**What and why**
A USB-powered animated owl that perches on top of a computer screen, moves its head and blinks. It is for office workers and gift buyers. Our brand sells it online at 39 dollars.

**Volume and cost**
- 50,000 a year
- 9 dollars ex works, without tooling

**On the screen**
- Fits screen edges 4 to 18 mm thick
- Stands at most 75 mm above the edge and reaches at most 25 mm down the front; the picture behind it must stay visible
- At most 75 g with its lead
- Changes mounts by hand: a desk stand shaped like a tree stump follows later

**What it does**
- The head leans at least 15° each way, turning at least 5° as it does, and can rest upright
- Side to side within 1.5 s; a blink within 0.4 s
- The eyes can stay shut while it sleeps
- The wings lift at least 25° by hand and stay there
- One finger changes the mode, without tipping the owl off the screen

**Supply**
- USB Type-A, 5 V, 0.8 W while moving; no software
- Lead at least 0.9 m long

**Returns and damage**
- People will grab the head: a 20 N sideways push at any moment must break nothing, and a blocked head must not go on drawing power
- Works after its parcel has dropped 1 m
- A tug on the lead must not reach the electrical joints

**Maker**
- A toy moulder with hand assembly
- Its moulds take at most three side slides
- No soldering on the final assembly line

**Design reasoning**

**Staying on the edge**

The finger sets the load on the mount. A small tactile switch takes 1.6 N, and I put its button 17 mm above the soles. If the front of the mount bears on the screen 26 mm below the soles, a press tips the owl forward with 1.6 × 43 = 69 mN m. A saddle held by weight alone loses: the whole 75 g allowance weighs 0.74 N and would need a lever of more than 90 mm. A fixed U that grips 4 mm is useless at 18 mm. So I use a front plate and a sprung rear jaw.

The jaw's nose swings 12.4 mm from its hinge and opens from 3 to 20.5 mm. The spring is 1.1 mm wire in 13 coils of 6.8 mm mean diameter, about 48 mN m per radian. Wound 87° when shut and 177° when wide open, it gives 73 and 149 mN m, and the pinch never drops below about 8 N. The worst screen is about 10 mm thick, where the nose sits low and the spring is only part wound: 8.7 N × 7 mm = 61 mN m, short of the 69. The two silicone sleeves on the nose must supply the rest by friction, and a coefficient of 0.1 over 10 mm would do it.

Clip and jaw are clear polycarbonate, so the picture shows through, and it is tough. Whether it carries the spring for years isn't shown: creep and stress cracking at the knuckles and the jaw's lugs must still be worked out. The owl plugs onto a 3.85 mm peg with a flat. An O-ring grips the peg's tip with about 12 N, an estimate, and the tree stump can use the same peg.

**A head that can also sit upright**

The cheapest neck is a bent shaft with the head riding on its end, but such a head always tips some way and never rests upright. Separate motors for lean and turn would work, at the price of another motor, gear train and switch. I keep one motor and hang the head on a hinge whose axis rises 20° toward the face. A shaft bent 17° turns under it, and a nylon ball on its end, 9 mm from the bend, slides in a straight channel of the head frame. The head swings 18° each way, which is 17° of lean and 6° of turn.

The head weighs about 14 g. Even with all of that at its 20.4 mm radius, the moment is 2.8 mN m, and the crank feels at most 0.37 of it, about 1 mN m. I allow 3 mN m with friction. The motor is a flat can of 8 × 10 × 15 mm. Its 0.3 W at 10,000 rpm is 0.29 mN m; through 320 to 1, with nine tenths lost, 9 mN m remain. A single-start worm on a 20-tooth wheel and two 4 to 1 spur stages give 31 rpm, so side to side takes about 1 s. The worm holds the pose without current.

**Eyes**

A solenoid would draw current for as long as the owl sleeps. A 6 × 12 mm coreless motor with its own worm, 60 to 1 in all, makes one blink a turn in 0.3 s and holds either state. Its 0.2 W at 12,000 rpm leaves about 0.95 mN m at the crank with nine tenths lost, against the 0.5 I allow. Both lids are one acetal moulding. A crank pin 3.3 mm off centre works their fork from 5.5 mm away, which swings them 74°.

Neither drive has an encoder, which the cost would not bear. A cam on each crank works a leaf switch, and the controller cuts a motor whose switch has not changed for 3 s.

**When a hand joins in**

A 20 N push at the crown acts 16 mm from the hinge, 0.33 N m. Near upright that puts up to 120 mN m on the crank. The last gear therefore sits on four ridges under a spring and should slip near 7 mN m, still to be measured. Near full lean the crank is at a dead point, the clutch feels almost nothing, and the shaft takes the push: 38 N at the ball, 0.51 N m at the mouth of its upper bearing and 0.30 N m where the 2.5 mm wire is ground to 2 mm. That is about 380 MPa, which would bend soft stainless wire, so the shaft is spring-hard 301. Two stops catch the neck's rim just past full lean, and a pin at the nape takes twisting and nodding.

**Shells, gears and their moulds**

At 50,000 a year all shells, frames and gears are moulded. The shells are ABS, 1.5 mm thick, split front and back, with a stepped lip and two screws from behind. Gear case and cover are nylon. The cover carries the shaft's upper bearing and the hinge in one piece, so one mould sets them to each other; that uses all three slides. Worms and output gear are acetal and run against nylon gears. The wheels have straight teeth, which need no unscrewing mould, and the worm threads are 0.05 mm thinner to suit them.

The wings are not driven. Each turns on a 1.2 mm steel pin, where a squeezed O-ring holds it anywhere up to 30°.

**Wires and the order of work**

The control board screws to brackets on the cover, behind the gear case, and carries the button's switch and three sockets. Four thin wires run down behind the neck, pinched in the head frame near the hinge, where they move least, and again under a finger of the cover. Motors and switches arrive already wired to plugs, so the final line solders nothing. The USB lead ends in a moulded collar that drops into a pocket of the gear case: a flange takes the pull, two flats the twist, and the board's lower edge shuts it in.

The neck drive is built first. Both head frames close round its hinge and the ball, then come the second eye, lids, gear plate and head shells. The drive goes into the front body with the wings; collar, board and plugs follow, then the rear body, which is threaded on the lead beforehand, the feet, glued to the front half only, and the clip. For repair, two screws open the body; the collar and the nape pin hold the head shut until then, and after that two more screws open it.

**Check**

- Screen edges of 4 to 18 mm: met, 3 to 20.
- Height above the edge: met, 65 mm at most, of 75 allowed. Reach down the front: met, just under 20 mm of 25, in clear plastic.
- Mass: met by estimate, 65 g with the lead, under the 75 g limit.
- Changing mounts by hand: met in layout; the ring's pull is to be tested.
- Lean, turn and upright rest: met, 17° and 6° where 15° and 5° are asked. Side to side about 1 s and blink 0.3 s: met at rated motor speed, within 1.5 s and 0.4 s.
- Eyes shut in sleep: met, held by the worm.
- Wings: 30°, met, at least 25° asked; their hold is to be tested.
- Mode press: to be tested. On screens of about 6 to 14 mm it relies on the silicone's friction; if that fails, the jaw needs a stronger spring or the button a lighter switch.
- Supply: USB Type-A at 5 V, met; the lead has only two cores, for power, so no software is needed. I expect 0.15 A with one motor running, 0.75 W of the 0.8 W allowed; to be tested.
- Lead: met, 1 m for at least 0.9 m.
- 20 N push: to be tested. The shaft has margin, 380 MPa against a yield above 1,000, but the nylon tower and the 3 mm hinge pins share the load, and the clutch can't help near full lean. The stresses in tower and pins must be calculated first.
- Blocked head: the 3 s cut-off is meant to answer it; to be tested, once controller, regulator and fuse are laid out on the board, whose model lacks them so far.
- Parcel drop and tug on the lead: to be tested.
- Side slides: met, three at most, on the cover. No soldering on the final line: met.
- Cost: not costed. One neck motor, leaf switches and moulded gears serve it; 28 mouldings an owl work against it. Mouldings, bought parts and hand assembly must be priced against the 9 dollars before the moulds are ordered.

Nylon gears also swell in damp air; the thinned worms leave room for that, at the price of a little backlash: 1% on a wheel's 3 mm radius is 0.03 mm, and the thinning gives 0.07 mm, less 0.03 mm for the moulds' centres.

design.py (build123d, millimetres) builds the pieces and their assembly, and ends with product, the parts list, where each made piece names the folder of its shop programs. Part 1 of 3:

FILE: design.py
"""USB animated owl on its monitor clip: it leans and turns its head, and blinks."""

from functools import cache
from math import acos, asin, atan, atan2, cos, degrees, dist, hypot, pi, radians, sin, sqrt, tan

from build123d import *


# ---- Mouldings in general
WALL = 1.5
RIB = 1.0
DRAFT = 0.7  # degrees
LIP_WIDE, LIP_HIGH, LIP_PLAY = 0.65, 0.7, 0.05  # stepped seam of the shells
RUN_PLAY, MOULDED_PLAY, END_PLAY = 0.1, 0.15, 0.15  # steel in a moulding, one moulding in another, along an axle
SHAFT_PLAY, HINGE_PLAY = 0.06, 0.1  # closer fits between crank and head, where every play shows as slack
FAR = 60  # past every face of a piece

# ---- Thread-forming screws and their bosses
SCREW_D, SCREW_LONG, SCREW_HEAD = 1.7, 6, (3.2, 1.4)
BOARD_SCREW_D, BOARD_SCREW_LONG, BOARD_SCREW_HEAD, BOARD_PILOT_D, BOARD_BOSS_D = 1.4, 4, (2.7, 1.15), 1.1, 2.8
BOSS_D, PILOT_D, PILOT_DEEP, PASS_D = 3.4, 1.35, 5.5, 1.9
WELL_D, WELL_FLOOR, TUBE_D, EAR_THICK, EAR_WIDE = 3.5, 1.2, 5.3, 1.2, 4.4
SEAT_WIDE, SEAT_DEEP, BOSS_CHAMFER = 5.4, 1, 0.3  # an ear's half-round seat on the tip of its boss

# ---- Body. Its origin lies between the soles, on the seam; the owl looks toward -y
BODY_R, WAIST_Z = 20.5, 19.3
BELLY_DEEP, SHOULDER_HIGH = 22.5, 30  # half axes of the egg below and above the waist
FLOOR_Z = 1.7
RIM_Z, RIM_SLOPE = 28.3, 14.5  # the collar rises toward the back
NECK_GAP = 0.55
BREAST_MARKS = [(-7.6, 18.2), (-2.6, 17.2), (2.6, 17.2), (7.6, 18.2), (-5.5, 14.4), (0, 13.5), (5.5, 14.4)]  # x, z of their lowest points
BREAST_MARK_WIDE, BREAST_MARK_HIGH, BREAST_MARK_THICK, BREAST_MARK_DEEP = 4, 2.2, 1.4, 0.35
BODY_SCREW_X, BODY_SCREW_Z, BODY_EAR_Y = 15.2, 20.6, 3.6
RAIL_X, RAIL_END_Y, RAIL_STOP_Z = 9, -1, 9  # the gear case stands on two rails of the front shell
CORD_Z, CORD_D = 7.3, 2.8
COLLAR_D, COLLAR_FLATS, COLLAR_Y, COLLAR_TAPER, CORE_EXIT_Y = 5.4, 3.6, (11.9, 21.5), 3, 14.9
ANCHOR_Y, ANCHOR_WIDE = (13, 14.2), 7.6  # the lips of the gear case that hold the collar by its flats
BUTTON_Z, BUTTON_D, BUTTON_HOLE_D, BUTTON_FLANGE_D, BUTTON_PROUD = 17, 3.1, 3.3, 4.6, 0.9
BUTTON_TRAVEL, BUTTON_SLACK = 0.25, 0.3  # the slack keeps the switch open however the board lies

# ---- Wings
WING_OUTLINE = [(-6, 22.4), (-8.3, 20.2), (-9, 16), (-7.6, 11), (-4.2, 7.5), (-2, 6.8), (0.4, 7.7), (5.6, 11.8), (7.6, 17), (6.8, 20.9), (3, 22.4)]  # y, z
WING_DOME, WING_DOME_R, WING_EDGE_R, WING_GAP = (4, 1.8, 18.4), 19, 0.9, 0.25
WINDOW_Y, WINDOW_X, WINDOW_DRAFT, WING_PLAY = (-5.3, 3.3), 17.3, 0.55, 0.1
WING_HINGE_X, WING_HINGE_Z, WING_BARREL_R, WING_LIFT = 17.7, 23.4, 1.6, 30
WING_PIN_D, WING_PIN_LONG, WING_PIN_Y = 1.2, 12, -6.8  # captive between blind holes of the two shells
WING_RING_CORD, WING_RING_SQUEEZE = 1, 0.25  # an O-ring on each pin brakes the wing with about 8 mN m
WING_TAB_Y, WING_RING_Y = (WINDOW_Y[0], WINDOW_Y[1] - MOULDED_PLAY), WINDOW_Y[1] - WING_RING_CORD + WING_RING_SQUEEZE

# ---- Feet
TOE_R = 1.6
TOES = [((5.7, -10.4), (8.3, -17)), ((4.9, -10.6), (1.85, -17))]  # root and tip of the outer and the inner toe
SOLE_WIDE, SOLE_LONG, SOLE_THICK, SOLE_Y, SOLE_R = 15, 20, 1.65, -1.5, 3
SOCKET_D, SOCKET_FLAT, SOCKET_DEEP, SOCKET_BOSS_D = 4, 1.5, 2.6, 7  # mounting socket of clip and stump
PEG_TIP_D, PEG_TOP_Z = 2.6, 5.25
SOCKET_RING_D, SOCKET_RING_CORD, SOCKET_RING_SQUEEZE, SOCKET_RING_Z = 2.5, 1.5, 0.35, 3.5  # an O-ring holds the peg's tip with about 12 N
SOLE_KEY_X, SOLE_KEY_D = 5.8, 2

# ---- Clip
CLIP_WIDE, CLIP_WALL, CLIP_FRONT_Y, CLIP_TOP_Z, CLIP_HANG = 22.4, 2, -11, -4.8, 22
CLIP_STEP_Z, CLIP_STEP_HIGH, CLIP_STEP = -18.6, 2, 1
CLIP_RIB_X, CLIP_RIB_THICK, CLIP_EDGE_RIB_HIGH = 4.4, 1.5, 2.4
CLIP_BEAD_Z, CLIP_BEAD_HIGH, CLIP_LEDGE_Y = -9.6, 1.2, (0.4, 1.9)  # a bead level with the step, and a ledge on which thick edges land
CLIP_PLATFORM, CLIP_BEND_R = 2.4, 1.5  # the platform's thickness, and the inside of its bend into the front plate
CLIP_CORNER_R, CLIP_ROOT_R = 1, 2  # inside corners that bear the spring for good
KNUCKLE_Y, KNUCKLE_R, KNUCKLE_SPAN = 6.3, 2.2, 24
KNUCKLE_Z = CLIP_TOP_Z - KNUCKLE_R
CLIP_PIN_D = 2
JAW_LUGS, JAW_SLOT, JAW_TAB, JAW_SHUT, JAW_OPEN, JAW_SWING = 20, 16.4, 18, 3, 20.5, 90  # for edges of 3 to 20
GRIP_BORE, GRIP_D, GRIP_LONG, GRIP_STUB_D = 2.5, 4, 6, 2.7  # silicone tubes on the jaw's nose
CLIP_SPRING_WIRE, CLIP_SPRING_R, CLIP_SPRING_PITCH, CLIP_SPRING_COILS = 1.1, 3.4, 1.15, 13
CLIP_SPRING_KNEE_R, CLIP_SPRING_LEG, CLIP_SPRING_PRELOAD = 3.7, 6.5, 87
JAW_LEG_WAY, LEG_SPREAD = -90, 85  # the spring's legs in the shut clip: one points down the jaw's back, the other along the platform
LEG_SEAT_LONG, LEG_OVERHANG = 1.2, 0.5  # they bear only near their tips, far from the hinge
SOLE_Z = CLIP_HANG - CLIP_TOP_Z  # the soles above the clip's lower edge

# ---- Head. Its origin is the pivot, the centre of its round underside
PIVOT_Y, PIVOT_Z = -3.1, 37.5
HEAD_R, CROWN_HIGH = 20.4, 17.3
NECK_OPENING = 38  # half angle
DISC_OUT, DISC_DOWN, DISC_FLOOR, DISC_R = 25.5, 5, 17.8, 100  # the two dished face discs: their directions, distance and curvature
EYE_HOLE_X, EYE_HOLE_Z, EYE_HOLE_WIDE, EYE_HOLE_HIGH = 7.4, -1.5, 7.5, 8.2
CROWN_MARKS = [(-4.6, -8.2), (-1.55, -9.5), (1.55, -9.5), (4.6, -8.2), (-3.1, -6.4), (0, -7), (3.1, -6.4)]  # x, y of their foremost points
CROWN_MARK_WIDE, CROWN_MARK_HIGH, CROWN_MARK_THICK = 2.7, 1.4, 0.9
BEAK_Y, BEAK_TOP_Z, BEAK_LONG, BEAK_R, BEAK_HOOK = -19.6, -4.2, 7.4, 2.7, 8
BEAK_PEG_Z, BEAK_PEG_D, BEAK_PEG_FLAT, BEAK_PEG_END_Y = -7, 2.4, 0.8, -16.6
HEAD_SCREW_X, HEAD_SCREW_Z, HEAD_EAR_Y = 16, 3, 1
NAPE_PIN_D, NAPE_PIN_PLAY, NAPE_PIN_Y = 2.8, 0.7, (14.2, 18)  # on the head's hinge; it takes the load when a hand twists or nods the head
LEAN_STOP_X, LEAN_STOP_Z, LEAN_STOP_THICK = 6.4, 20.2, 1.5  # the neck's rim meets these just past the head's swing

# ---- Eyes and lids. Angles about the lids' axis run from the back (0) over the top (90) to the front (180)
EYE_X, LID_Y, LID_Z = 5, -10.3, -1
EYE_R, LID_GAP, LID_WALL = 5.5, 0.25, 0.8  # this leaves a land of 0.6 round the eye openings
EYE_SPAN, EYE_POST_D, EYE_PEG_D, EYE_PEG_FLAT, EYE_PEG_LONG = (0.8, 10.4), 3, 1.8, 0.6, 2.6
LID_R = EYE_R + LID_GAP + LID_WALL
SKIRT_R = LID_R + LID_GAP - LIP_PLAY
LID_EDGE, LID_ARC = 144, 85  # lower edge when open, and the arc that a lid covers
LID_PIN_D, LID_HUB_D, LID_END_X = 1.4, 2.2, 13.2
FORK_X, FORK_LONG, FORK_HUB_R, FORK_TINE, FORK_ROOT, FORK_DRAFT = (10.8, 11.85), 9.2, 1.3, 1.1, 1.9, 0.55

# ---- Gearing. The moulds hold the centres of each pair to 0.03
MODULE, OUTPUT_MODULE, PRESSURE_ANGLE, TOOTH_THINNING = 0.3, 0.4, 20, 0.03
WORM_PITCH_D, NECK_WORM_LONG, LID_WORM_LONG, WORM_THINNING = 3.6, 4.6, 3.4, 0.05  # single start, 4.8 degrees of lead: it holds by itself; thinned to run in straight nylon teeth
WHEEL_TEETH, WHEEL_WIDE, LID_GEAR_WIDE = 20, 1.6, 1.2
NECK_PINION_TEETH, NECK_GEAR_TEETH, NECK_SHIFT = 8, 32, 0.4  # 20 x 4 x 4 = 320 to 1: 31 rpm
LID_PINION_TEETH, CRANK_TEETH, LID_SHIFT = 10, 30, 0.3  # 20 x 3 = 60 to 1: 0.3 s a blink
GEAR_WIDE, PRESS = 1.5, 0.04
AXLE_D, AXLE_LONG, LID_AXLE_LONG, AXLE_BOSS_D, AXLE_GRIP = 1, 10, 8, 2.8, 0.01  # each lies captive between two blind holes
WORM_CENTRES = (WORM_PITCH_D + MODULE * WHEEL_TEETH) / 2
NECK_CAM_R, NECK_LOBE, LID_CAM_R, LID_LOBE = 1.8, 143, 2.1, 218  # heel radius, and the degrees of full lift
CAM_LIFT, CAM_CORNER_R, CAM_CLEAR = 1.4, 0.5, 0.15  # a heel clears its leaf, so the cam goes in without touching it
KNURL_RIBS, KNURL_HIGH, KNURL_LONG = 8, 0.04, 2.2  # on the motors' shafts; it cuts into the worms
SWITCH_LONG, SWITCH_WIDE, SWITCH_HIGH, SWITCH_TAIL, SWITCH_KEY = 3, 3, 3, 1, (1.8, 1)
BLADE_WIDE, BLADE_THICK, BLADE_OFFSET, HUMP_R = 1.2, 0.1, 0.5, 1
HUMP_X, CONTACT_X, CONTACT_D, CONTACT_GAP = 8.9, 7.4, 0.8, 0.4  # from a switch's middle; the cam carries the contact 0.87
SWITCH_STANDOFF = CAM_CLEAR + HUMP_R + BLADE_OFFSET  # from a cam's heel to its switch's middle


def polar(centre, radius, angle):
    return centre[0] + radius * cos(radians(angle)), centre[1] + radius * sin(radians(angle))


def bearing(start, end):
    return degrees(atan2(end[1] - start[1], end[0] - start[0]))


# ---- Neck drive, in the body's coordinates
CASE_X, CASE_Y, CASE_Z, CASE_CORNERS = (-14.4, 12.9), (-12, 11.6), (5.4, 16.9), (6.5, 3)
CASE_WALL, CASE_FOOT_R, CASE_FLARE = 1.1, 14, 33  # the bowl follows the belly
CASE_SCREWS = [(10.3, -10.2), (-6.6, 9.8)]
CASE_FLOOR_Z, COVER_TOP_Z = CASE_Z[0] + CASE_WALL, CASE_Z[1] + RIB
NECK_MOTOR_LONG, NECK_MOTOR_D, NECK_MOTOR_FLATS, NECK_MOTOR_NOSE_D, NECK_MOTOR_SHAFT_D, NECK_MOTOR_SHAFT = 15, 10, 8, 4, 1, 6
NECK_MOTOR_X, NECK_MOTOR_Y, NECK_MOTOR_Z = -4.7, 5.4, CASE_FLOOR_Z + NECK_MOTOR_FLATS / 2
SHAFT_AT, WHEEL_AT = (0, PIVOT_Y), (-9.2, NECK_MOTOR_Y - WORM_CENTRES)
FIRST_CENTRES, LAST_CENTRES = (m * (NECK_PINION_TEETH + NECK_GEAR_TEETH) / 2 for m in (MODULE, OUTPUT_MODULE))
TRAIN_SPAN = hypot(SHAFT_AT[0] - WHEEL_AT[0], SHAFT_AT[1] - WHEEL_AT[1])
MIDDLE_AT = polar(WHEEL_AT, FIRST_CENTRES, bearing(WHEEL_AT, SHAFT_AT) - degrees(acos((FIRST_CENTRES**2 + TRAIN_SPAN**2 - LAST_CENTRES**2) / (2 * FIRST_CENTRES * TRAIN_SPAN))))
WHEEL_Z, MIDDLE_Z, OUTPUT_Z = NECK_MOTOR_Z - WHEEL_WIDE / 2, 11.7, 14.8
WHEEL_TOP_Z, MIDDLE_TOP_Z, AXLE_FOOT_Z = 13.6, 16.4, 7.2
HUB_Z, HUB_FLANGE_D, HUB_FLANGE_THICK = 7.6, 6.4, 1.2
NECK_CAM_TOP_Z, STEM_FLAT, FLAT_TOP_Z = 11.3, 0.8, 12  # the cam passes under the middle gear; the hub is pressed up to the end of the shaft's flat
DETENTS, DETENT_HIGH, DETENT_WIDE, DETENT_R = 4, 0.35, 1.4, (1.9, 3)  # with the spring, the clutch lets go at about 7 mN m
CLUTCH_WIRE, CLUTCH_D, CLUTCH_COILS, CLUTCH_FITTED, CLUTCH_FREE = 0.35, 3.6, 5, 5, 7.2
WASHER_BORE, WASHER_D, WASHER_THICK, WASHER_Z = 2.1, 4, 0.3, OUTPUT_Z + GEAR_WIDE + CLUTCH_FITTED
SHAFT_D, SHAFT_BEND, SHAFT_BEND_R, SHAFT_CRANK = 2.5, 17, 12, 11.3  # spring-hard wire: at the crank's dead points the clutch can't spare it a hand's force
STEM_D, STEM_TOP_Z, SHAFT_FOOT_D, SHAFT_FOOT_Z = 2, WASHER_Z + WASHER_THICK, 1.5, 5.7
BALL_D, BALL_LONG, BALL_Z, CHEEK_X = 4.8, 2.8, 9, 1.55  # the ball slides on the crank, in a straight channel of the head
TOWER_D, TOWER_TOP_Z, TOWER_BORE_LONG = (7, 4.9), PIVOT_Z - 4.8, 2.2
NECK_SWITCH_AT = (HUMP_X, PIVOT_Y - NECK_CAM_R - SWITCH_STANDOFF)
NECK_SWITCH_Z, SWITCH_POST_D = 7.5, 2
WIRE_D, WIRE_PITCH, WIRE_SQUEEZE = 0.5, 0.55, 0.1
WIRE_NOTCH_X, WIRE_NOTCH_WIDE, WIRE_NOTCH_Y, WIRE_NOTCH_Z = -3.1, 3, 10.4, 14.8  # the neck's wires lie in it before the cover goes on
FINGER_X, FINGER_Y, FINGER_THICK = (2.5, 6.1), (7.4, 8.8), 0.7  # the head's wires are tucked under it

# ---- Head hinge. Its axis rises toward the face, so the head turns as it leans; distances run backward along it
HINGE_RISE = 20
HINGE_AXIS = (0, -cos(radians(HINGE_RISE)), sin(radians(HINGE_RISE)))
TRUNNION_D, TRUNNION_SPAN = 3, (2.7, 12.8)
LUG_D, LUG_SPAN, WEB_THICK, WEB_FOOT = 4.4, (5, 10), 2.3, 12.5
SADDLE_SPANS, SADDLE_WIDE = ((TRUNNION_SPAN[0], LUG_SPAN[0] - END_PLAY), (LUG_SPAN[1] + END_PLAY, TRUNNION_SPAN[1])), 4.8
HEAD_SWING = degrees(atan(tan(radians(SHAFT_BEND)) / cos(radians(HINGE_RISE))))  # 18 each way

# ---- Lid drive, in the head's coordinates (y, z)
FRAME_X, PLATE_X, PLATE_FOOT_Z = (2.5, 3.5), (12, 13.2), -8.4
FRAME_OUTLINE = [(LID_Y, -2.7), (-6.8, -5.4), (-4.2, -5.4), (-3.2, -3.2), (2.4, -3.2), (3.2, -4.4), (10.8, -7), (13.4, -5.8), (16.4, -5.6), (16.6, 5), (13, 7.2), (8.8, 11.4),
                 (-6, 13.4), (-8.8, 12.6), (-8.8, 9.8), (-4.9, 3.6), (-7.6, 0.8), (LID_Y, 0.8)]
FRAME_SCREWS, PLATE_SCREWS = [(-6.9, 11.1), (7.4, 2.6), (7.4, 9)], [(-3.5, 6.4), (8.6, -1.9)]
LID_AT, CRANK_CENTRES, CRANK_WAY, CRANK_THROW, CRANK_PIN_D = (LID_Y, LID_Z), 5.5, -25, 3.3, 1.4
CRANK_AT = polar(LID_AT, CRANK_CENTRES, CRANK_WAY)
LID_WHEEL_AT = polar(CRANK_AT, MODULE * (LID_PINION_TEETH + CRANK_TEETH) / 2, 15)
LID_SWING = 2 * degrees(asin(CRANK_THROW / CRANK_CENTRES))  # 74
FORK_WAY = CRANK_WAY - LID_SWING / 2  # with open lids
LID_MOTOR_D, LID_MOTOR_LONG, LID_MOTOR_NOSE_D, LID_MOTOR_SHAFT_D, LID_MOTOR_SHAFT = 6, 12, 2.2, 0.8, 4
LID_MOTOR_X, LID_MOTOR_Y, LID_MOTOR_Z = FRAME_X[1] + LID_MOTOR_D / 2, 3.6, LID_WHEEL_AT[1] + WORM_CENTRES
LID_WHEEL_X, LID_CAM_X, CRANK_X, CRANK_FACE_X = 5.7, 7.4, 8.8, 10.5  # wheel and cam, and pinion and fork, stay apart at the ends of their play
LID_PINION_END_X, PLATE_BOSS_D, POST_SEAT = 10.1, 2.7, 0.6
LID_AXLE_X, CRANK_STUD_D, CRANK_BOSS_D, CRANK_CORE_D = PLATE_X[0] - LID_AXLE_LONG, 2.4, 3.8, 1.4
EYE_SEAT_X, EYE_SEAT_WIDE, EYE_SEAT_LONG = 6.8, 3.4, 3.7
LID_SWITCH_AT = (CRANK_AT[0] + HUMP_X, CRANK_AT[1] - LID_CAM_R - SWITCH_STANDOFF)
LID_SWITCH_X, SWITCH_SEAT = 6.4, 2.2
PAD_SIZE, PAD_SQUEEZE, PAD_Y = (1.5, 4.5, 2), 0.5, 7.6  # foam, which presses the motor into its cradle
PAD_X = LID_MOTOR_X + LID_MOTOR_D / 2 - PAD_SQUEEZE
WIRE_GATE_AT = (14.5, -4)  # the wires pass the frame two by two near the hinge, where they move least

# ---- Control board, on the back of the gear case with button and sockets toward the shell; x, z in the body's coordinates
BOARD_Y, BOARD_THICK = 13, 0.8
BOARD_Z = (CORD_Z + COLLAR_D / 2, 21.9)  # its lower edge keeps the cord's collar in; the wires pass over its upper edge
BOARD_HALF = [(8.9, BOARD_Z[0]), (11.9, 15.8), (11.9, 23.4), (10.9, 24.4), (7.9, 24.4), (7.9, BOARD_Z[1])]
BOARD_SCREW_X, BOARD_SCREW_Z, BOARD_HOLE_D, BOARD_LUG_Y = 9.9, 22.4, 1.6, 9.6
TACT_SIZE, TACT_STEM_D, TACT_HIGH = (4.2, 3.2, 1.9), 2, 2.5
JACK_PITCH, JACK_LONG, JACK_HIGH, JACK_WALL, JACK_FLOOR, JACK_PIN_D = 1.2, 4.6, 1.4, 0.6, 0.25, 0.6  # JST ACH, whose plugs press in square to the board
HARNESS_JACK_AT, LEAD_JACK_AT, CORE_D = (5.75, 18.6), (4.8, 13.1), 0.6

# ---- USB Type-A plug
PLUG_SHELL, PLUG_GRIP, PLUG_TAIL = (12, 4.5, 12), (15, 7.5, 19), 7
PLUG_AT, PLUG_WAY = (7, 69, PLUG_GRIP[1] / 2), (0.2, 1, 0)


# ==== Features that the mouldings share

def stud(start, way, d, long, taper=DRAFT, mode=Mode.ADD):
    """A round boss or hole of diameter d at start. It narrows along way; with a negative taper it widens."""
    with Locations(Plane(start, z_dir=way)):
        if taper:
            Cone(d / 2, d / 2 - long * tan(radians(taper)), long, align=(Align.CENTER, Align.CENTER, Align.MIN), mode=mode)
        else:
            Cylinder(d / 2, long, align=(Align.CENTER, Align.CENTER, Align.MIN), mode=mode)


def drawn(axis, outline, start, end, taper=DRAFT):
    """An outline, in (y, z), (x, z) or (x, y), drawn along X, Y or Z from start to end, where it is narrower by its draft."""
    plane, sense = {"X": (Plane.YZ, 1), "Y": (Plane.XZ, -1), "Z": (Plane.XY, 1)}[axis]
    with BuildPart() as bar:
        extrude(outline, amount=abs(end - start), dir=(0, 0, 1))
        if taper:
            draft(bar.faces().sort_by(Axis.Z)[1:-1], Plane.XY, taper)
        if (end - start) * sense < 0:
            mirror(about=Plane.XY, mode=Mode.REPLACE)
    return plane.offset(start * sense) * bar.part


def polygon(corners, radius=0):
    turning = sum(a[0] * b[1] - a[1] * b[0] for a, b in zip(corners, [*corners[1:], corners[0]]))
    with BuildSketch() as outline:
        Polygon(*(corners if turning > 0 else corners[::-1]), align=None)
        if radius:
            fillet(outline.vertices(), radius)
    return outline.sketch


def oblong(across, up, radius=0):
    return polygon([(across[0], up[0]), (across[1], up[0]), (across[1], up[1]), (across[0], up[1])], radius)


def about(middle, size):
    return middle - size / 2, middle + size / 2


def flatted(d, flat):
    """A round peg with a flat on its +y side."""
    with BuildSketch() as outline:
        Circle(d / 2)
        with Locations((0, flat)):
            Rectangle(d, d, align=(Align.CENTER, Align.MIN), mode=Mode.SUBTRACT)
    return outline.sketch


def scallop(wide, high, thick):
    """A feather mark: a crescent that stands on its lowest point, with blunt horns."""
    horn = 0.3
    with BuildSketch() as outline:
        with BuildLine():
            ThreePointArc((-wide / 2, high), (0, 0), (wide / 2, high))
            Line((wide / 2, high), (wide / 2 - horn, high))
            ThreePointArc((wide / 2 - horn, high), (0, thick), (horn - wide / 2, high))
            Line((horn - wide / 2, high), (-wide / 2, high))
        make_face()
    return outline.sketch


def egg_half(radius, below, above, waist=0):
    """Half the section of an egg, from two quarter ellipses."""
    with BuildSketch() as section:
        for high, align in ((below, Align.MAX), (above, Align.MIN)):
            with BuildSketch(mode=Mode.PRIVATE) as quarter:
                Circle(radius) if high == radius else Ellipse(radius, high)
                Rectangle(FAR, FAR, align=(Align.MIN, align), mode=Mode.INTERSECT)
            with Locations((0, waist)):
                add(quarter.sketch)
    return section.sketch


def seam_band(section, outer, inner):
    """The strip of a shell's seam that lies between two depths under its skin."""
    with BuildSketch() as band:
        add(section(outer))
        add(section(inner), mode=Mode.SUBTRACT)
        mirror(about=Plane.YZ)
    return band.sketch


def screw_boss(x, z, tip_y, long):
    stud((x, tip_y - BOSS_CHAMFER, z), (0, 1, 0), BOSS_D, BOSS_CHAMFER, 45)
    stud((x, tip_y - BOSS_CHAMFER, z), (0, -1, 0), BOSS_D, long, -DRAFT)


def screw_well(x, z, foot_y):
    """The counterbore and hole of a screw that comes from behind."""
    stud((x, foot_y + WELL_FLOOR, z), (0, 1, 0), WELL_D, BODY_R, -DRAFT, Mode.SUBTRACT)
    stud((x, foot_y, z), (0, 1, 0), PASS_D, WELL_FLOOR, 0, Mode.SUBTRACT)


def pilot(mouth, way, deep=PILOT_DEEP, d=PILOT_D):
    stud(mouth, way, d, deep, 0, Mode.SUBTRACT)


def lead_in(mouth, way, d, size=0.2):
    """A chamfer at the mouth of a hole."""
    stud(mouth, way, d + 2 * size, size * 1.5, 45, Mode.SUBTRACT)


# ==== Body

def body_section(inset):
    with BuildSketch() as section:
        add(egg_half(BODY_R - inset, BELLY_DEEP - inset, SHOULDER_HIGH - inset, WAIST_Z))
        add(oblong((0, FAR), (FLOOR_Z + inset, FAR)), mode=Mode.INTERSECT)
    return section.sketch


@cache
def body_form(inset, side):
    """The front (-1) or rear (1) half of the body, inset under its skin; the floor has draft."""
    with BuildPart() as form:
        revolve(Plane.XZ * egg_half(BODY_R - inset, BELLY_DEEP - inset, SHOULDER_HIGH - inset, WAIST_Z), Axis.Z, 180)
        split(bisect_by=Plane((0, 0, FLOOR_Z + inset), z_dir=(0, -tan(radians(DRAFT)), 1)))
    return Rot(0, 0, 90 - 90 * side) * form.part


RIM_PLANE = Plane((0, 0, RIM_Z), z_dir=(0, -tan(radians(RIM_SLOPE)), 1))


def open_collar():
    split(bisect_by=RIM_PLANE, keep=Keep.BOTTOM)
    with Locations((0, PIVOT_Y, PIVOT_Z)):
        Sphere(HEAD_R + NECK_GAP, rotation=(0, 0, 90), mode=Mode.SUBTRACT)


def wing_tab():
    """The section (x, z) of a wing's tab: a barrel round the hinge, and a shoulder that slopes down to the blade and is its stop."""
    hinge = (WING_HINGE_X, WING_HINGE_Z)
    crest = polar(hinge, WING_BARREL_R, 90 - WING_LIFT)
    shoulder, foot_z = polar(crest, 5.6, -WING_LIFT), WING_HINGE_Z - WING_BARREL_R
    with BuildSketch() as tab:
        with Locations(hinge):
            Circle(WING_BARREL_R)
        add(polygon([hinge, crest, shoulder, (shoulder[0], foot_z - RIB), (BODY_R + 0.5, foot_z - RIB), (BODY_R + WING_GAP, foot_z), (WING_HINGE_X, foot_z)]))
    return tab.sketch


def wing_windows(side):
    """The part of both shoulder windows that lies in the front (-1) or rear (1) shell. Their upper edges stop the lifted wings."""
    for x in (-1, 1):
        add(drawn("Y", oblong(sorted((x * WINDOW_X, x * (BODY_R + 1))), about(WING_HINGE_Z, 2 * WING_BARREL_R + WING_PLAY)), WINDOW_Y[side > 0], -side * 2 * LIP_HIGH, -WINDOW_DRAFT), mode=Mode.SUBTRACT)


def sole_notches():
    stud((0, 0, 0), (0, 0, 1), SOCKET_BOSS_D + RUN_PLAY, FLOOR_Z + 2 * WALL, 0, Mode.SUBTRACT)
    for side in (-1, 1):
        stud((side * SOLE_KEY_X, 0, 0), (0, 0, 1), SOLE_KEY_D + RUN_PLAY, FLOOR_Z + 2 * WALL, 0, Mode.SUBTRACT)


def make_front_body():
    screw_at, pin_at = (BODY_SCREW_X, BODY_SCREW_Z), (WING_HINGE_X, WING_HINGE_Z)
    with BuildPart() as fittings:
        screw_boss(*screw_at, BODY_EAR_Y, BODY_R)
        stud((WING_HINGE_X, WINDOW_Y[0], WING_HINGE_Z), (0, -1, 0), 2 * WING_BARREL_R, 8, -DRAFT)
        add(drawn("Y", Pos(*screw_at) * Rot(0, 0, bearing(screw_at, pin_at)) * oblong((0, dist(screw_at, pin_at)), about(0, RIB)), WINDOW_Y[0], -BODY_R, -DRAFT))  # ties the two bosses
        add(drawn("Y", oblong(about(RAIL_X, EAR_THICK), (FLOOR_Z, CASE_Z[0])), CASE_Y[0], RAIL_END_Y, WINDOW_DRAFT))
        add(drawn("Y", oblong(about(RAIL_X, EAR_THICK), (FLOOR_Z, RAIL_STOP_Z)), CASE_Y[0], -BODY_R, -DRAFT))
        mirror(about=Plane.YZ)
        add(body_form(WALL / 2, -1) + drawn("Y", oblong((-FAR, FAR), (0, FAR)), 0, FAR, 0), mode=Mode.INTERSECT)
    with BuildPart() as marks:
        for x, z in BREAST_MARKS:
            add(drawn("Y", Pos(x, z) * scallop(BREAST_MARK_WIDE, BREAST_MARK_HIGH, BREAST_MARK_THICK), -BODY_R - 1, -BODY_R + 4, 0))
        add(body_form(BREAST_MARK_DEEP, -1), mode=Mode.SUBTRACT)
    with BuildPart() as shell:
        add(body_form(0, -1))
        add(body_form(WALL, -1), mode=Mode.SUBTRACT)
        add(drawn("Y", seam_band(body_section, WALL - LIP_WIDE, WALL), 0, LIP_HIGH, 0))
        add(fittings.part)
        open_collar()
        add(marks.part, mode=Mode.SUBTRACT)
        wing_windows(-1)
        sole_notches()
        for side in (-1, 1):
            pilot((side * BODY_SCREW_X, BODY_EAR_Y, BODY_SCREW_Z), (0, -1, 0))
            stud((side * WING_HINGE_X, WING_PIN_Y, WING_HINGE_Z), (0, 1, 0), WING_PIN_D - AXLE_GRIP, WINDOW_Y[0] - WING_PIN_Y, 0, Mode.SUBTRACT)
    return shell.part


BOARD_BACK_Y = BOARD_Y + BOARD_THICK
BUTTON_SEAT_Y = BOARD_BACK_Y + TACT_HIGH + RIB + BUTTON_SLACK
NAPE_PIN_AT = polar((0, 0), HEAD_R - WALL / 2, -HINGE_RISE)  # y, z from the pivot


def make_rear_body():
    foot_y = BODY_EAR_Y + EAR_THICK
    with BuildPart() as fittings:
        stud((BODY_SCREW_X, foot_y, BODY_SCREW_Z), (0, 1, 0), TUBE_D, BODY_R, -DRAFT)
        stud((WING_HINGE_X, WINDOW_Y[1], WING_HINGE_Z), (0, 1, 0), BOSS_D, 8, -DRAFT)
        mirror(about=Plane.YZ)
        stud((0, BUTTON_SEAT_Y, BUTTON_Z), (0, 1, 0), TUBE_D, 4, -DRAFT)
        add(body_form(WALL / 2, 1), mode=Mode.INTERSECT)
    with BuildPart() as shell:
        add(body_form(0, 1))
        add(body_form(WALL, 1), mode=Mode.SUBTRACT)
        add(drawn("Y", seam_band(body_section, WALL - LIP_WIDE - LIP_PLAY, WALL + 0.3), 0, LIP_HIGH + 2 * LIP_PLAY, 0), mode=Mode.SUBTRACT)
        add(fittings.part)
        open_collar()
        stud((0, NAPE_PIN_Y[1], PIVOT_Z + NAPE_PIN_AT[1]), (0, -1, 0), NAPE_PIN_D, NAPE_PIN_Y[1] - NAPE_PIN_Y[0])
        chamfer(shell.edges(Select.LAST).filter_by(GeomType.CIRCLE).sort_by(Axis.Y)[0], 0.3)
        wing_windows(1)
        sole_notches()
        for side in (-1, 1):
            screw_well(side * BODY_SCREW_X, BODY_SCREW_Z, foot_y)
            stud((side * WING_HINGE_X, WING_PIN_Y, WING_HINGE_Z), (0, 1, 0), WING_PIN_D + RUN_PLAY, WING_PIN_LONG + END_PLAY, 0, Mode.SUBTRACT)
            lead_in((side * WING_HINGE_X, WINDOW_Y[1], WING_HINGE_Z), (0, 1, 0), WING_PIN_D + RUN_PLAY, 0.15)
        stud((0, BUTTON_SEAT_Y, BUTTON_Z), (0, 1, 0), BUTTON_HOLE_D, 5, 0, Mode.SUBTRACT)
        stud((0, COLLAR_Y[0], CORD_Z), (0, 1, 0), COLLAR_D + 2 * RUN_PLAY, BODY_R, 0, Mode.SUBTRACT)  # the shell is threaded on the lead, over its small plug and its collar
    return shell.part


@cache
def wing_bed(outset):
    """What a wing lies on: the front of the body, drawn straight on behind the seam so that the rear shell can slide in."""
    section = Plane.XZ * egg_half(BODY_R + outset, BELLY_DEEP + outset, SHOULDER_HIGH + outset, WAIST_Z)
    with BuildPart() as bed:
        revolve(section, Axis.Z, -90)
        extrude(section, amount=BODY_R, dir=(0, 1, 0))
    return bed.part


WING_POCKET_D = WING_PIN_D + 2 * (WING_RING_CORD + WING_RING_SQUEEZE)


def make_left_wing():
    with BuildSketch() as outline:
        with BuildLine():
            Spline(*WING_OUTLINE)
            Line(WING_OUTLINE[-1], WING_OUTLINE[0])
        make_face()
        fillet(outline.vertices(), 3)
    with BuildPart() as tab:
        with Locations(WING_DOME):
            Sphere(WING_DOME_R - LIP_PLAY, rotation=(0, 0, 180))
        add(drawn("Y", wing_tab(), *WING_TAB_Y, 0), mode=Mode.INTERSECT)
    with BuildPart() as wing:
        with Locations(WING_DOME):
            Sphere(WING_DOME_R, rotation=(0, 0, 180))
        add(drawn("X", outline.sketch, BODY_R / 2, 2 * BODY_R, 0), mode=Mode.INTERSECT)
        fillet(wing.faces().filter_by(GeomType.SPHERE).edges(), WING_EDGE_R)
        add(wing_bed(WING_GAP), mode=Mode.SUBTRACT)
        add(tab.part)
        stud((WING_HINGE_X, WING_TAB_Y[0], WING_HINGE_Z), (0, 1, 0), WING_PIN_D + RUN_PLAY, WING_PIN_LONG, 0, Mode.SUBTRACT)
        stud((WING_HINGE_X, WING_RING_Y, WING_HINGE_Z), (0, 1, 0), WING_POCKET_D, WING_RING_CORD, 0, Mode.SUBTRACT)
    return wing.part


def make_right_wing():
    with BuildPart() as wing:
        add(make_left_wing())
        mirror(about=Plane.YZ, mode=Mode.REPLACE)
    return wing.part


def make_feet():
    with BuildPart() as feet:
        add(drawn("Z", oblong(about(0, SOLE_WIDE), about(SOLE_Y, SOLE_LONG), SOLE_R), SOLE_THICK, 0, 0))
        for side in (-1, 1):
            for (x0, y0), (x1, y1) in TOES:
                toe = Plane((side * x0, y0, SOLE_THICK), x_dir=(side * (x1 - x0), y1 - y0, 0))
                long = hypot(x1 - x0, y1 - y0)
                with BuildSketch(toe):
                    with Locations((long / 2, 0)):
                        SlotCenterToCenter(long, 2 * TOE_R)
                    split(bisect_by=Plane.XZ)
                revolve(axis=Axis(toe.origin, toe.x_dir))
        add(body_form(-LIP_PLAY / 2, -1), mode=Mode.SUBTRACT)
        stud((0, 0, SOLE_THICK), (0, 0, 1), SOCKET_BOSS_D, CASE_Z[0] - SOLE_THICK)
        for side in (-1, 1):
            stud((side * SOLE_KEY_X, 0, SOLE_THICK), (0, 0, 1), SOLE_KEY_D, WALL + 0.3)
        add(drawn("Z", flatted(SOCKET_D, SOCKET_FLAT), 0, SOCKET_DEEP, 0), mode=Mode.SUBTRACT)
        stud((0, 0, SOCKET_DEEP), (0, 0, 1), PEG_TIP_D + MOULDED_PLAY, SOCKET_RING_Z - SOCKET_DEEP, 0, Mode.SUBTRACT)
        stud((0, 0, SOCKET_RING_Z), (0, 0, 1), PEG_TIP_D + 2 * (SOCKET_RING_CORD - SOCKET_RING_SQUEEZE), CASE_Z[0] - SOCKET_RING_Z, 0, Mode.SUBTRACT)
        chamfer(feet.faces().sort_by(Axis.Z)[0].inner_wires().edges(), 0.3)
    return feet.part


def make_button():
    long = BODY_R + BUTTON_PROUD - BUTTON_SEAT_Y + BUTTON_SLACK
    with BuildPart() as button:
        stud((0, 0, 0), (0, 0, 1), BUTTON_FLANGE_D, RIB, 0)
        stud((0, 0, RIB), (0, 0, 1), BUTTON_D, long)
        fillet(button.edges().group_by(Axis.Z)[-1], 0.6)
    return button.part


# ==== Clip

CLIP_UNDER_Z = CLIP_TOP_Z - CLIP_PLATFORM
CLIP_LEDGE_Z = KNUCKLE_Z - KNUCKLE_R - 2 * RUN_PLAY  # under all that moves
CLIP_FACE_Y = CLIP_FRONT_Y + CLIP_WALL + CLIP_STEP  # bead and step bear on the monitor's front
KNUCKLE_AT, KNUCKLE_GAP = (KNUCKLE_Y, KNUCKLE_Z), JAW_LUGS + 2 * END_PLAY
JAW_NOSE = (CLIP_FACE_Y + JAW_SHUT + GRIP_D / 2, KNUCKLE_Z + KNUCKLE_Y - CLIP_FACE_Y - JAW_OPEN - GRIP_D / 2)
GRIP_X = CLIP_WIDE / 2 - GRIP_LONG
COIL_AT = polar(KNUCKLE_AT, CLIP_SPRING_R - (CLIP_SPRING_WIRE + CLIP_PIN_D) / 2, 45)  # the legs press the coil against the rivet
COIL_WRAP = 360 * CLIP_SPRING_COILS + LEG_SPREAD
COIL_LONG, LEG_REACH = COIL_WRAP / 360 * CLIP_SPRING_PITCH, CLIP_SPRING_R + CLIP_SPRING_KNEE_R + CLIP_SPRING_LEG


def leg_seat(way, side, proud=0):
    """The section (y, z) of a low rib under the spring's leg that points along way, and passes the coil's axis on its left (1) or right (-1)."""
    end, top = LEG_REACH - LEG_OVERHANG, CLIP_SPRING_KNEE_R - CLIP_SPRING_WIRE / 2 + proud
    start, foot = end - LEG_SEAT_LONG, top - CLIP_RIB_THICK
    return Pos(*COIL_AT) * Rot(0, 0, way) * polygon([(along, side * out) for along, out in ((start - RIB, foot), (start, top), (end, top), (end + RIB, foot))])


def knuckle_gap(top_z):
    return drawn("Z", oblong(about(0, KNUCKLE_GAP), (CLIP_LEDGE_Y[1], KNUCKLE_Y + 2 * KNUCKLE_R), CLIP_CORNER_R), CLIP_LEDGE_Z, top_z, -DRAFT)


def make_clip():
    inner_y, end_z, step_z = CLIP_FRONT_Y + CLIP_WALL, CLIP_TOP_Z - CLIP_HANG, CLIP_STEP_Z - CLIP_STEP_HIGH
    with BuildSketch() as profile:
        add(polygon([(KNUCKLE_Y - KNUCKLE_R, CLIP_TOP_Z), (CLIP_FRONT_Y, CLIP_TOP_Z), (CLIP_FRONT_Y, CLIP_STEP_Z), (CLIP_FRONT_Y + CLIP_STEP, step_z), (CLIP_FRONT_Y + CLIP_STEP, end_z), (CLIP_FACE_Y, end_z),
                     (CLIP_FACE_Y, step_z + 0.4), (inner_y, CLIP_STEP_Z + 0.4), (inner_y, CLIP_UNDER_Z), (KNUCKLE_Y - KNUCKLE_R, CLIP_UNDER_Z)]))
        fillet([v for v in profile.vertices() if v.X < inner_y - 0.1 and v.Y > CLIP_UNDER_Z or v.Y < step_z - 0.1], 0.6)
        fillet(profile.vertices().sort_by_distance((inner_y, CLIP_UNDER_Z, 0))[0], CLIP_BEND_R)
        add(polygon([(inner_y, CLIP_BEAD_Z), (CLIP_FACE_Y, CLIP_BEAD_Z), (CLIP_FACE_Y, CLIP_BEAD_Z - CLIP_BEAD_HIGH), (inner_y, CLIP_BEAD_Z - CLIP_BEAD_HIGH - CLIP_STEP)]))
        add(oblong((CLIP_LEDGE_Y[0], KNUCKLE_Y - KNUCKLE_R), (CLIP_LEDGE_Z, CLIP_UNDER_Z)))
        fillet(profile.vertices().sort_by_distance((CLIP_LEDGE_Y[0], CLIP_UNDER_Z, 0))[0], CLIP_ROOT_R)
    with BuildSketch() as knuckle:
        add(oblong((CLIP_LEDGE_Y[0] + 0.2, KNUCKLE_Y + KNUCKLE_R), about(KNUCKLE_Z, 2 * KNUCKLE_R)))
        fillet(knuckle.vertices().group_by(Axis.X)[-1].sort_by(Axis.Y)[-1], KNUCKLE_R + 0.3)
    end_y = CLIP_LEDGE_Y[1] - 0.2  # the ribs run on over the roots of the knuckles
    with BuildPart() as ribs:
        for x, high in ((CLIP_RIB_X, -CLIP_TOP_Z), (CLIP_WIDE / 2 - CLIP_RIB_THICK / 2 - 0.2, CLIP_EDGE_RIB_HIGH)):
            with BuildSketch() as hump:
                add(oblong((inner_y, end_y), (CLIP_UNDER_Z - high, CLIP_TOP_Z + high), 0.9 * high))
            add(drawn("X", hump.sketch, x - CLIP_RIB_THICK, x + CLIP_RIB_THICK, 0) & drawn("Z", oblong(about(x, CLIP_RIB_THICK), (inner_y - 1, end_y + 1)), CLIP_TOP_Z - 0.4, 1))
    with BuildPart() as clip:
        add(drawn("X", profile.sketch, 0, CLIP_WIDE / 2))
        add(drawn("X", knuckle.sketch, KNUCKLE_GAP / 2, KNUCKLE_SPAN / 2, 0))
        add(ribs.part)
        add(drawn("X", leg_seat(JAW_LEG_WAY - LEG_SPREAD, -1), CLIP_RIB_X, CLIP_WIDE / 2 - CLIP_RIB_THICK, 0))
        stud((0, *KNUCKLE_AT), (1, 0, 0), CLIP_PIN_D + RUN_PLAY, KNUCKLE_SPAN, 0, Mode.SUBTRACT)
        lead_in((KNUCKLE_SPAN / 2, *KNUCKLE_AT), (-1, 0, 0), CLIP_PIN_D)
        mirror(about=Plane.YZ)
        add(knuckle_gap(0), mode=Mode.SUBTRACT)
        add(drawn("Z", flatted(SOCKET_D, SOCKET_FLAT), CLIP_TOP_Z - 0.3, -0.2))
        add(drawn("Z", flatted(SOCKET_D - MOULDED_PLAY, SOCKET_FLAT - MOULDED_PLAY / 2), -0.2, SOCKET_DEEP - 0.2, 0))
        stud((0, 0, PEG_TOP_Z), (0, 0, -1), PEG_TIP_D, PEG_TOP_Z, 0)
        chamfer(clip.edges().group_by(Axis.Z)[-1], 0.35)
    return clip.part


JAW_FACE_Y = KNUCKLE_Y + KNUCKLE_R - KNUCKLE_GAP / 2 * tan(radians(DRAFT))  # its draft brings it level with the knuckles
JAW_FOOT_Z = about(JAW_NOSE[1], CLIP_WALL)
JAW_SILL_Z = JAW_FOOT_Z[1] + CLIP_ROOT_R


def jaw_slot(top_z):
    """The room for the spring between the lugs, with draft and round corners. The sill under it spreads the lugs' load over the foot."""
    half = [(JAW_SLOT / 2, JAW_SILL_Z), (JAW_SLOT / 2 + (top_z - JAW_SILL_Z) * tan(radians(DRAFT)), top_z)]
    with BuildSketch() as slot:
        add(polygon([*half, *((-x, z) for x, z in half[::-1])]))
        fillet(slot.vertices().group_by(Axis.Y)[0], CLIP_CORNER_R)
    return drawn("Y", slot.sketch, KNUCKLE_Y - 2 * KNUCKLE_R, JAW_FACE_Y + 2 * CLIP_WALL, 0)


def make_jaw():
    """A back plate that ends in a thumb tab, with a foot whose nose bears high on the monitor's back. The plate lies behind the knuckles when shut, and on them when wide open."""
    back_y, top_z, tip_z = JAW_FACE_Y + CLIP_WALL, CLIP_TOP_Z - 0.2, KNUCKLE_Z - JAW_TAB
    foot_y, flare_z, neck_y = JAW_NOSE[0] + GRIP_D / 2 + 0.4, tip_z + 2 * CLIP_WALL, KNUCKLE_Y - 0.7
    with BuildSketch() as profile:
        add(polygon([(JAW_FACE_Y, top_z), (JAW_FACE_Y, JAW_FOOT_Z[1]), (foot_y, JAW_FOOT_Z[1]), (foot_y, JAW_FOOT_Z[0]), (JAW_FACE_Y, JAW_FOOT_Z[0]), (JAW_FACE_Y, flare_z),
                     (back_y, tip_z), (back_y + 1.8, tip_z + 0.9), (back_y, flare_z + 0.5), (back_y, top_z - 1.6), (back_y - 1, top_z)], 0.4))
    with BuildSketch() as lug:
        with Locations(KNUCKLE_AT):
            Circle(KNUCKLE_R)
        add(oblong((neck_y, JAW_FACE_Y + 0.5), (JAW_NOSE[1], KNUCKLE_Z + 1.5)))
        add(oblong((neck_y - CLIP_ROOT_R - 0.2, KNUCKLE_Y), (JAW_NOSE[1], JAW_FOOT_Z[1] - 0.2)))
        fillet(lug.vertices().sort_by_distance((neck_y, JAW_FOOT_Z[1], 0))[0], CLIP_ROOT_R)
        fillet(lug.vertices().sort_by_distance((neck_y, KNUCKLE_Z - KNUCKLE_R, 0))[0], CLIP_CORNER_R)
    with BuildPart() as jaw:
        add(drawn("X", profile.sketch, 0, CLIP_WIDE / 2))
        add(drawn("X", leg_seat(JAW_LEG_WAY, 1, COIL_LONG / 2 * tan(radians(DRAFT))), 0, CLIP_WIDE / 2))
        add(drawn("X", lug.sketch, 0, JAW_LUGS / 2))
        add(drawn("X", oblong((JAW_NOSE[0], foot_y + 1), JAW_FOOT_Z), 0, GRIP_X))
        stud((0, *JAW_NOSE), (1, 0, 0), GRIP_STUB_D + 0.4, GRIP_X)
        stud((0, *JAW_NOSE), (1, 0, 0), GRIP_STUB_D, CLIP_WIDE / 2, 0)
        chamfer(jaw.edges(Select.LAST).filter_by(GeomType.CIRCLE).sort_by(Axis.X)[-1], 0.3)
        stud((0, *KNUCKLE_AT), (1, 0, 0), CLIP_PIN_D + MOULDED_PLAY, JAW_LUGS, 0, Mode.SUBTRACT)
        mirror(about=Plane.YZ)
        add(jaw_slot(0), mode=Mode.SUBTRACT)
    return jaw.part


def make_clip_spring():
    """Wound about z, from its +x side. Each leg leaves the coil by a knee that turns the other way, and then points straight out."""
    with BuildPart() as spring:
        with BuildLine() as wire:
            coil = Helix(CLIP_SPRING_PITCH, COIL_LONG, CLIP_SPRING_R, center=(0, 0, -COIL_LONG / 2))
            for end, side in ((0, -1), (1, 1)):
                heading = side * (coil % end)
                knee = JernArc(coil @ end, (heading.X, heading.Y), CLIP_SPRING_KNEE_R, -side * 90)
                Line(knee @ 1, knee @ 1 + (knee % 1) * CLIP_SPRING_LEG)
        for edge in wire.edges():
            with BuildSketch(Plane(edge @ 0, z_dir=edge % 0)):
                Circle(CLIP_SPRING_WIRE / 2)
            sweep(path=edge, is_frenet=edge.geom_type != GeomType.LINE)
    return spring.part


# ==== Head

def head_section(inset):
    return egg_half(HEAD_R - inset, HEAD_R - inset, CROWN_HIGH - inset)


def disc_centre(side):
    way = Vector(side * sin(radians(DISC_OUT)) * cos(radians(DISC_DOWN)), -cos(radians(DISC_OUT)) * cos(radians(DISC_DOWN)), -sin(radians(DISC_DOWN)))
    return way * (DISC_FLOOR + DISC_R)


@cache
def head_form(inset, side):
    """The front (-1) or rear (1) half of the head, inset under its skin."""
    with BuildPart() as form:
        revolve(Plane.XZ * head_section(inset), Axis.Z, 180 * side)
        if side < 0:
            for eye in (-1, 1):
                with Locations(disc_centre(eye)):
                    Sphere(DISC_R + inset, rotation=(0, 0, -90), mode=Mode.SUBTRACT)
    return form.part


@cache
def neck_opening():
    with BuildPart() as opening:
        with Locations((0, 0, -HEAD_R - 1)):
            Cone((HEAD_R + 1) * tan(radians(NECK_OPENING)), HEAD_R / 2 * tan(radians(NECK_OPENING)), HEAD_R / 2 + 1, align=(Align.CENTER, Align.CENTER, Align.MIN))
    return opening.part


def eye_holes():
    with BuildSketch() as holes:
        with Locations((-EYE_HOLE_X, EYE_HOLE_Z), (EYE_HOLE_X, EYE_HOLE_Z)):
            Ellipse(EYE_HOLE_WIDE / 2, EYE_HOLE_HIGH / 2)
    return holes.sketch


def beak_peg(play=0):
    return Pos(0, BEAK_PEG_Z) * flatted(BEAK_PEG_D + play, BEAK_PEG_FLAT + play / 2)


def crown_mark(x, y):
    """A feather mark: a trough along the mould's pull that runs out at the front, and ends in a curved wall at the back."""
    z = CROWN_HIGH * sqrt(1 - (x * x + y * y) / HEAD_R**2)
    up = Vector(x / HEAD_R**2, 0, z / CROWN_HIGH**2)
    rise = -(y + CROWN_MARK_HIGH / 2) / HEAD_R**2 / up.length * CROWN_MARK_HIGH
    trough_r, wall_r = ((CROWN_MARK_WIDE**2 / 4 + sag**2) / (2 * sag) for sag in (rise, CROWN_MARK_HIGH - CROWN_MARK_THICK))
    with BuildPart() as mark:
        stud((0, -RIB / 2, trough_r), (0, 1, 0), 2 * trough_r, CROWN_MARK_HIGH + RIB, 0)
        stud((0, CROWN_MARK_THICK + wall_r, -RIB), (0, 0, 1), 2 * wall_r, 2 * (trough_r + RIB), 0, Mode.SUBTRACT)
    return Plane((x, y, z), x_dir=(up.Z, 0, -up.X), z_dir=up) * mark.part

def make_face_shell():
    with BuildPart() as fittings:
        for side in (-1, 1):
            screw_boss(side * HEAD_SCREW_X, HEAD_SCREW_Z, HEAD_EAR_Y, HEAD_R)
        ledge_z = LID_Z + (LID_PIN_D + MOULDED_PLAY) / 2
        add(drawn("Y", oblong((-PLATE_X[1], -PLATE_X[0]), (ledge_z, ledge_z + RIB)), LID_Y + LID_PIN_D / 2, -HEAD_R, 0))  # keeps the lids' pin in its saddle
        add(head_form(WALL / 2, -1) + drawn("Y", oblong((-FAR, FAR), (-FAR, FAR)), 0, FAR, 0), mode=Mode.INTERSECT)
    with BuildPart() as shell:
        add(head_form(0, -1))
        add(head_form(WALL, -1), mode=Mode.SUBTRACT)
        add(drawn("Y", seam_band(head_section, WALL - LIP_WIDE, WALL), 0, LIP_HIGH, 0))
        add(fittings.part)
        add(neck_opening(), mode=Mode.SUBTRACT)
        for at in CROWN_MARKS:
            add(crown_mark(*at), mode=Mode.SUBTRACT)
        with Locations((-EYE_X, LID_Y, LID_Z), (EYE_X, LID_Y, LID_Z)):
            Sphere(LID_R + LID_GAP, rotation=(0, 0, 90), mode=Mode.SUBTRACT)
        stud((FORK_X[0] - RIB, *LID_AT), (1, 0, 0), CRANK_PIN_D + 2 * (FORK_TINE + LID_GAP + RUN_PLAY), PLATE_X[0] + END_PLAY + RIB - FORK_X[0], 0, Mode.SUBTRACT)  # room for the fork
        add(drawn("Y", eye_holes(), LID_Y, -HEAD_R - 1, 0), mode=Mode.SUBTRACT)
        add(drawn("Y", beak_peg(RUN_PLAY), LID_Y, -HEAD_R - 1, 0), mode=Mode.SUBTRACT)
        for side in (-1, 1):
            pilot((side * HEAD_SCREW_X, HEAD_EAR_Y, HEAD_SCREW_Z), (0, -1, 0))
    return shell.part


def make_rear_head():
    foot_y = HEAD_EAR_Y + EAR_THICK
    with BuildPart() as fittings:
        stud((HEAD_SCREW_X, foot_y, HEAD_SCREW_Z), (0, 1, 0), TUBE_D, HEAD_R, -DRAFT)
        add(drawn("Y", oblong((HEAD_SCREW_X, HEAD_R), about(HEAD_SCREW_Z, BOSS_D)), HEAD_R / 2, foot_y))
        mirror(about=Plane.YZ)
        add(head_form(WALL / 2, 1), mode=Mode.INTERSECT)
    with BuildPart() as shell:
        add(head_form(0, 1))
        add(head_form(WALL, 1), mode=Mode.SUBTRACT)
        add(drawn("Y", seam_band(head_section, WALL - LIP_WIDE - LIP_PLAY, WALL + 0.3), 0, LIP_HIGH + 2 * LIP_PLAY, 0), mode=Mode.SUBTRACT)
        add(fittings.part)
        add(neck_opening(), mode=Mode.SUBTRACT)
        for side in (-1, 1):
            screw_well(side * HEAD_SCREW_X, HEAD_SCREW_Z, foot_y)
        stud((0, NAPE_PIN_AT[0] - 2 * WALL, NAPE_PIN_AT[1]), (0, 1, 0), NAPE_PIN_D + NAPE_PIN_PLAY, 4 * WALL, 0, Mode.SUBTRACT)
    return shell.part


BEAK_PLANE = Plane((0, BEAK_Y, BEAK_TOP_Z), x_dir=(1, 0, 0), z_dir=(0, -cos(radians(BEAK_HOOK)), -sin(radians(BEAK_HOOK))))


def make_beak():
    with BuildPart() as beak:
        with BuildSketch(BEAK_PLANE):
            with BuildLine():
                Spline((0, 0), (0.75 * BEAK_R, -0.11 * BEAK_LONG), (BEAK_R, -0.36 * BEAK_LONG), (0.75 * BEAK_R, -0.7 * BEAK_LONG), (0.38 * BEAK_R, -0.92 * BEAK_LONG), (0, -BEAK_LONG), tangents=((1, 0), (-1, 0)), tangent_scalars=(1, 1))
                Line((0, -BEAK_LONG), (0, 0))
            make_face()
        revolve(axis=Axis(BEAK_PLANE.origin, BEAK_PLANE.y_dir))
        add(head_form(-LIP_PLAY, -1), mode=Mode.SUBTRACT)
        add(drawn("Y", beak_peg(), BEAK_Y - 0.5, BEAK_PEG_END_Y, 0))
    return beak.part


def eye_peg(grip=0):
    return Pos(EYE_X, LID_Z) * flatted(EYE_PEG_D - grip, EYE_PEG_FLAT - grip / 2)


def make_left_eye():
    """A hollow ball cap on a peg. Below the reach of its lid it swells to a skirt, by which the face holds it in."""
    centre = (EYE_X, LID_Y, LID_Z)
    with BuildPart() as eye:
        for radius, start in ((EYE_R, 90), (SKIRT_R, LID_EDGE + LID_SWING + 3)):
            with BuildSketch(Plane(centre, x_dir=(1, 0, 0), z_dir=(0, *polar((0, 0), 1, start + 90)))):
                Circle(radius)
                Circle(EYE_R - RIB, mode=Mode.SUBTRACT)
                Rectangle(FAR, FAR, align=(Align.CENTER, Align.MIN), mode=Mode.INTERSECT)
            revolve(axis=Axis(centre, (1, 0, 0)), revolution_arc=270 - start)
        add(drawn("Y", oblong(EYE_SPAN, (-FAR, FAR)), LID_Y, -HEAD_R), mode=Mode.INTERSECT)
        stud(centre, (0, -1, 0), EYE_POST_D, EYE_R - RIB / 2, -DRAFT)
        add(drawn("Y", eye_peg(), LID_Y, LID_Y + EYE_PEG_LONG, 0))
        chamfer(eye.edges().group_by(Axis.Y)[-1], 0.2)
    return eye.part


def make_right_eye():
    with BuildPart() as eye:
        add(make_left_eye())
        mirror(about=Plane.YZ, mode=Mode.REPLACE)
    return eye.part


LID_TURN = FORK_WAY + 90  # the lids are drawn with their fork toward -z
LID_SPAN = (LID_EDGE - LID_ARC - LID_TURN, LID_EDGE - LID_TURN)


def make_lids():
    slot = CRANK_PIN_D + MOULDED_PLAY
    inner, outer = slot / 2 - FORK_LONG / 3 * tan(radians(FORK_DRAFT)), slot / 2 + FORK_TINE
    with BuildPart() as tines:  # the rear one, which bears a fingernail that lifts the shut lids, is deeper at its root
        add(drawn("Z", oblong(FORK_X, (inner, 2 * outer)), 0, -FORK_LONG, FORK_DRAFT))
        mirror(about=Plane.XZ)
        add(drawn("X", polygon([(-outer, 0), (slot / 2 + FORK_ROOT, 0), (outer, -FORK_LONG), (0.2 - outer, -FORK_LONG)]), 0, LID_END_X, 0), mode=Mode.INTERSECT)
        stud((0, 0, 0), (1, 0, 0), 2 * FORK_LONG - RUN_PLAY, LID_END_X, 0, Mode.INTERSECT)  # their corners pass the plate's boss
    with BuildPart() as lids:
        with BuildSketch(Plane((0, 0, 0), x_dir=(1, 0, 0), z_dir=(0, *polar((0, 0), 1, LID_SPAN[0] + 90)))):
            for radius, mode in ((LID_R, Mode.ADD), (LID_R - LID_WALL, Mode.SUBTRACT)):
                with Locations((-EYE_X, 0), (EYE_X, 0)):
                    Circle(radius, mode=mode)
            Rectangle(FAR, FAR, align=(Align.CENTER, Align.MIN), mode=Mode.INTERSECT)
        revolve(axis=Axis.X, revolution_arc=LID_ARC)
        for side, start in ((1, 0), (-1, LID_SPAN[0])):  # end caps
            with BuildSketch(Plane((0, 0, 0), x_dir=(1, 0, 0), z_dir=(0, *polar((0, 0), 1, start + 90)))):
                with Locations((side * EYE_X, 0)):
                    Circle(LID_R - 0.02)
                add(oblong(sorted((side * FORK_X[0], side * FAR)), (0, FAR)), mode=Mode.INTERSECT)
            revolve(axis=Axis.X, revolution_arc=180 - start)
        for side, hub_d in ((1, 2 * FORK_HUB_R), (-1, LID_HUB_D)):
            stud((side * FORK_X[0], 0, 0), (side, 0, 0), hub_d, FORK_X[1] - FORK_X[0], 0)
            stud((side * FORK_X[0], 0, 0), (side, 0, 0), LID_PIN_D, LID_END_X - FORK_X[0], 0)
        chamfer([*lids.edges().group_by(Axis.X)[0], *lids.edges().group_by(Axis.X)[-1]], 0.2)
        add(tines.part)
        add(drawn("Z", oblong(FORK_X, about(0, 2 * slot)), 0, CRANK_THROW - CRANK_CENTRES + slot / 2 + RUN_PLAY, FORK_DRAFT))
    return lids.part


# ==== Head frame

def on_hinge(back, up=0):
    """The point (y, z) that lies so far back along the head's hinge, and so far above it."""
    return polar(polar((0, 0), back, -HINGE_RISE), up, 90 - HINGE_RISE)


HINGE_BACK = tuple(-v for v in HINGE_AXIS)


@cache
def frame_half():
    """What both halves of the head frame have: side plate, half bearings, a cheek for the crank ball and the seat of an eye."""
    with BuildPart() as half:
        add(drawn("X", polygon(FRAME_OUTLINE, 0.4), *FRAME_X, 0))
        for first, last in SADDLE_SPANS:
            add(drawn("X", polygon([on_hinge(back, up * SADDLE_WIDE / 2) for back, up in ((first, -1), (last, -1), (last, 1), (first, 1))]), FRAME_X[1], 0, 0))
        stud((0, 0, 0), HINGE_BACK, TRUNNION_D + HINGE_PLAY, TRUNNION_SPAN[1] + END_PLAY, 0, Mode.SUBTRACT)
        front, _, rear = FRAME_SCREWS  # the cheek is a beam between these two
        add(drawn("X", oblong((front[0] + BOSS_D / 2 + 0.4, rear[0] - BOSS_D / 2 - 0.4), about(BALL_Z, BALL_D + 0.8), 0.6), FRAME_X[0], CHEEK_X, 0))
        stud((0, front[0], BALL_Z), (0, 1, 0), BALL_D + HINGE_PLAY, rear[0] - front[0], 0, Mode.SUBTRACT)
        add(drawn("X", oblong((LID_Y, LID_Y + EYE_SEAT_LONG), about(LID_Z, EYE_SEAT_WIDE)), FRAME_X[1], EYE_SEAT_X))
    return half.part


def eye_socket():
    add(drawn("Y", eye_peg(PRESS), LID_Y, LID_Y + EYE_PEG_LONG + 0.2, 0), mode=Mode.SUBTRACT)
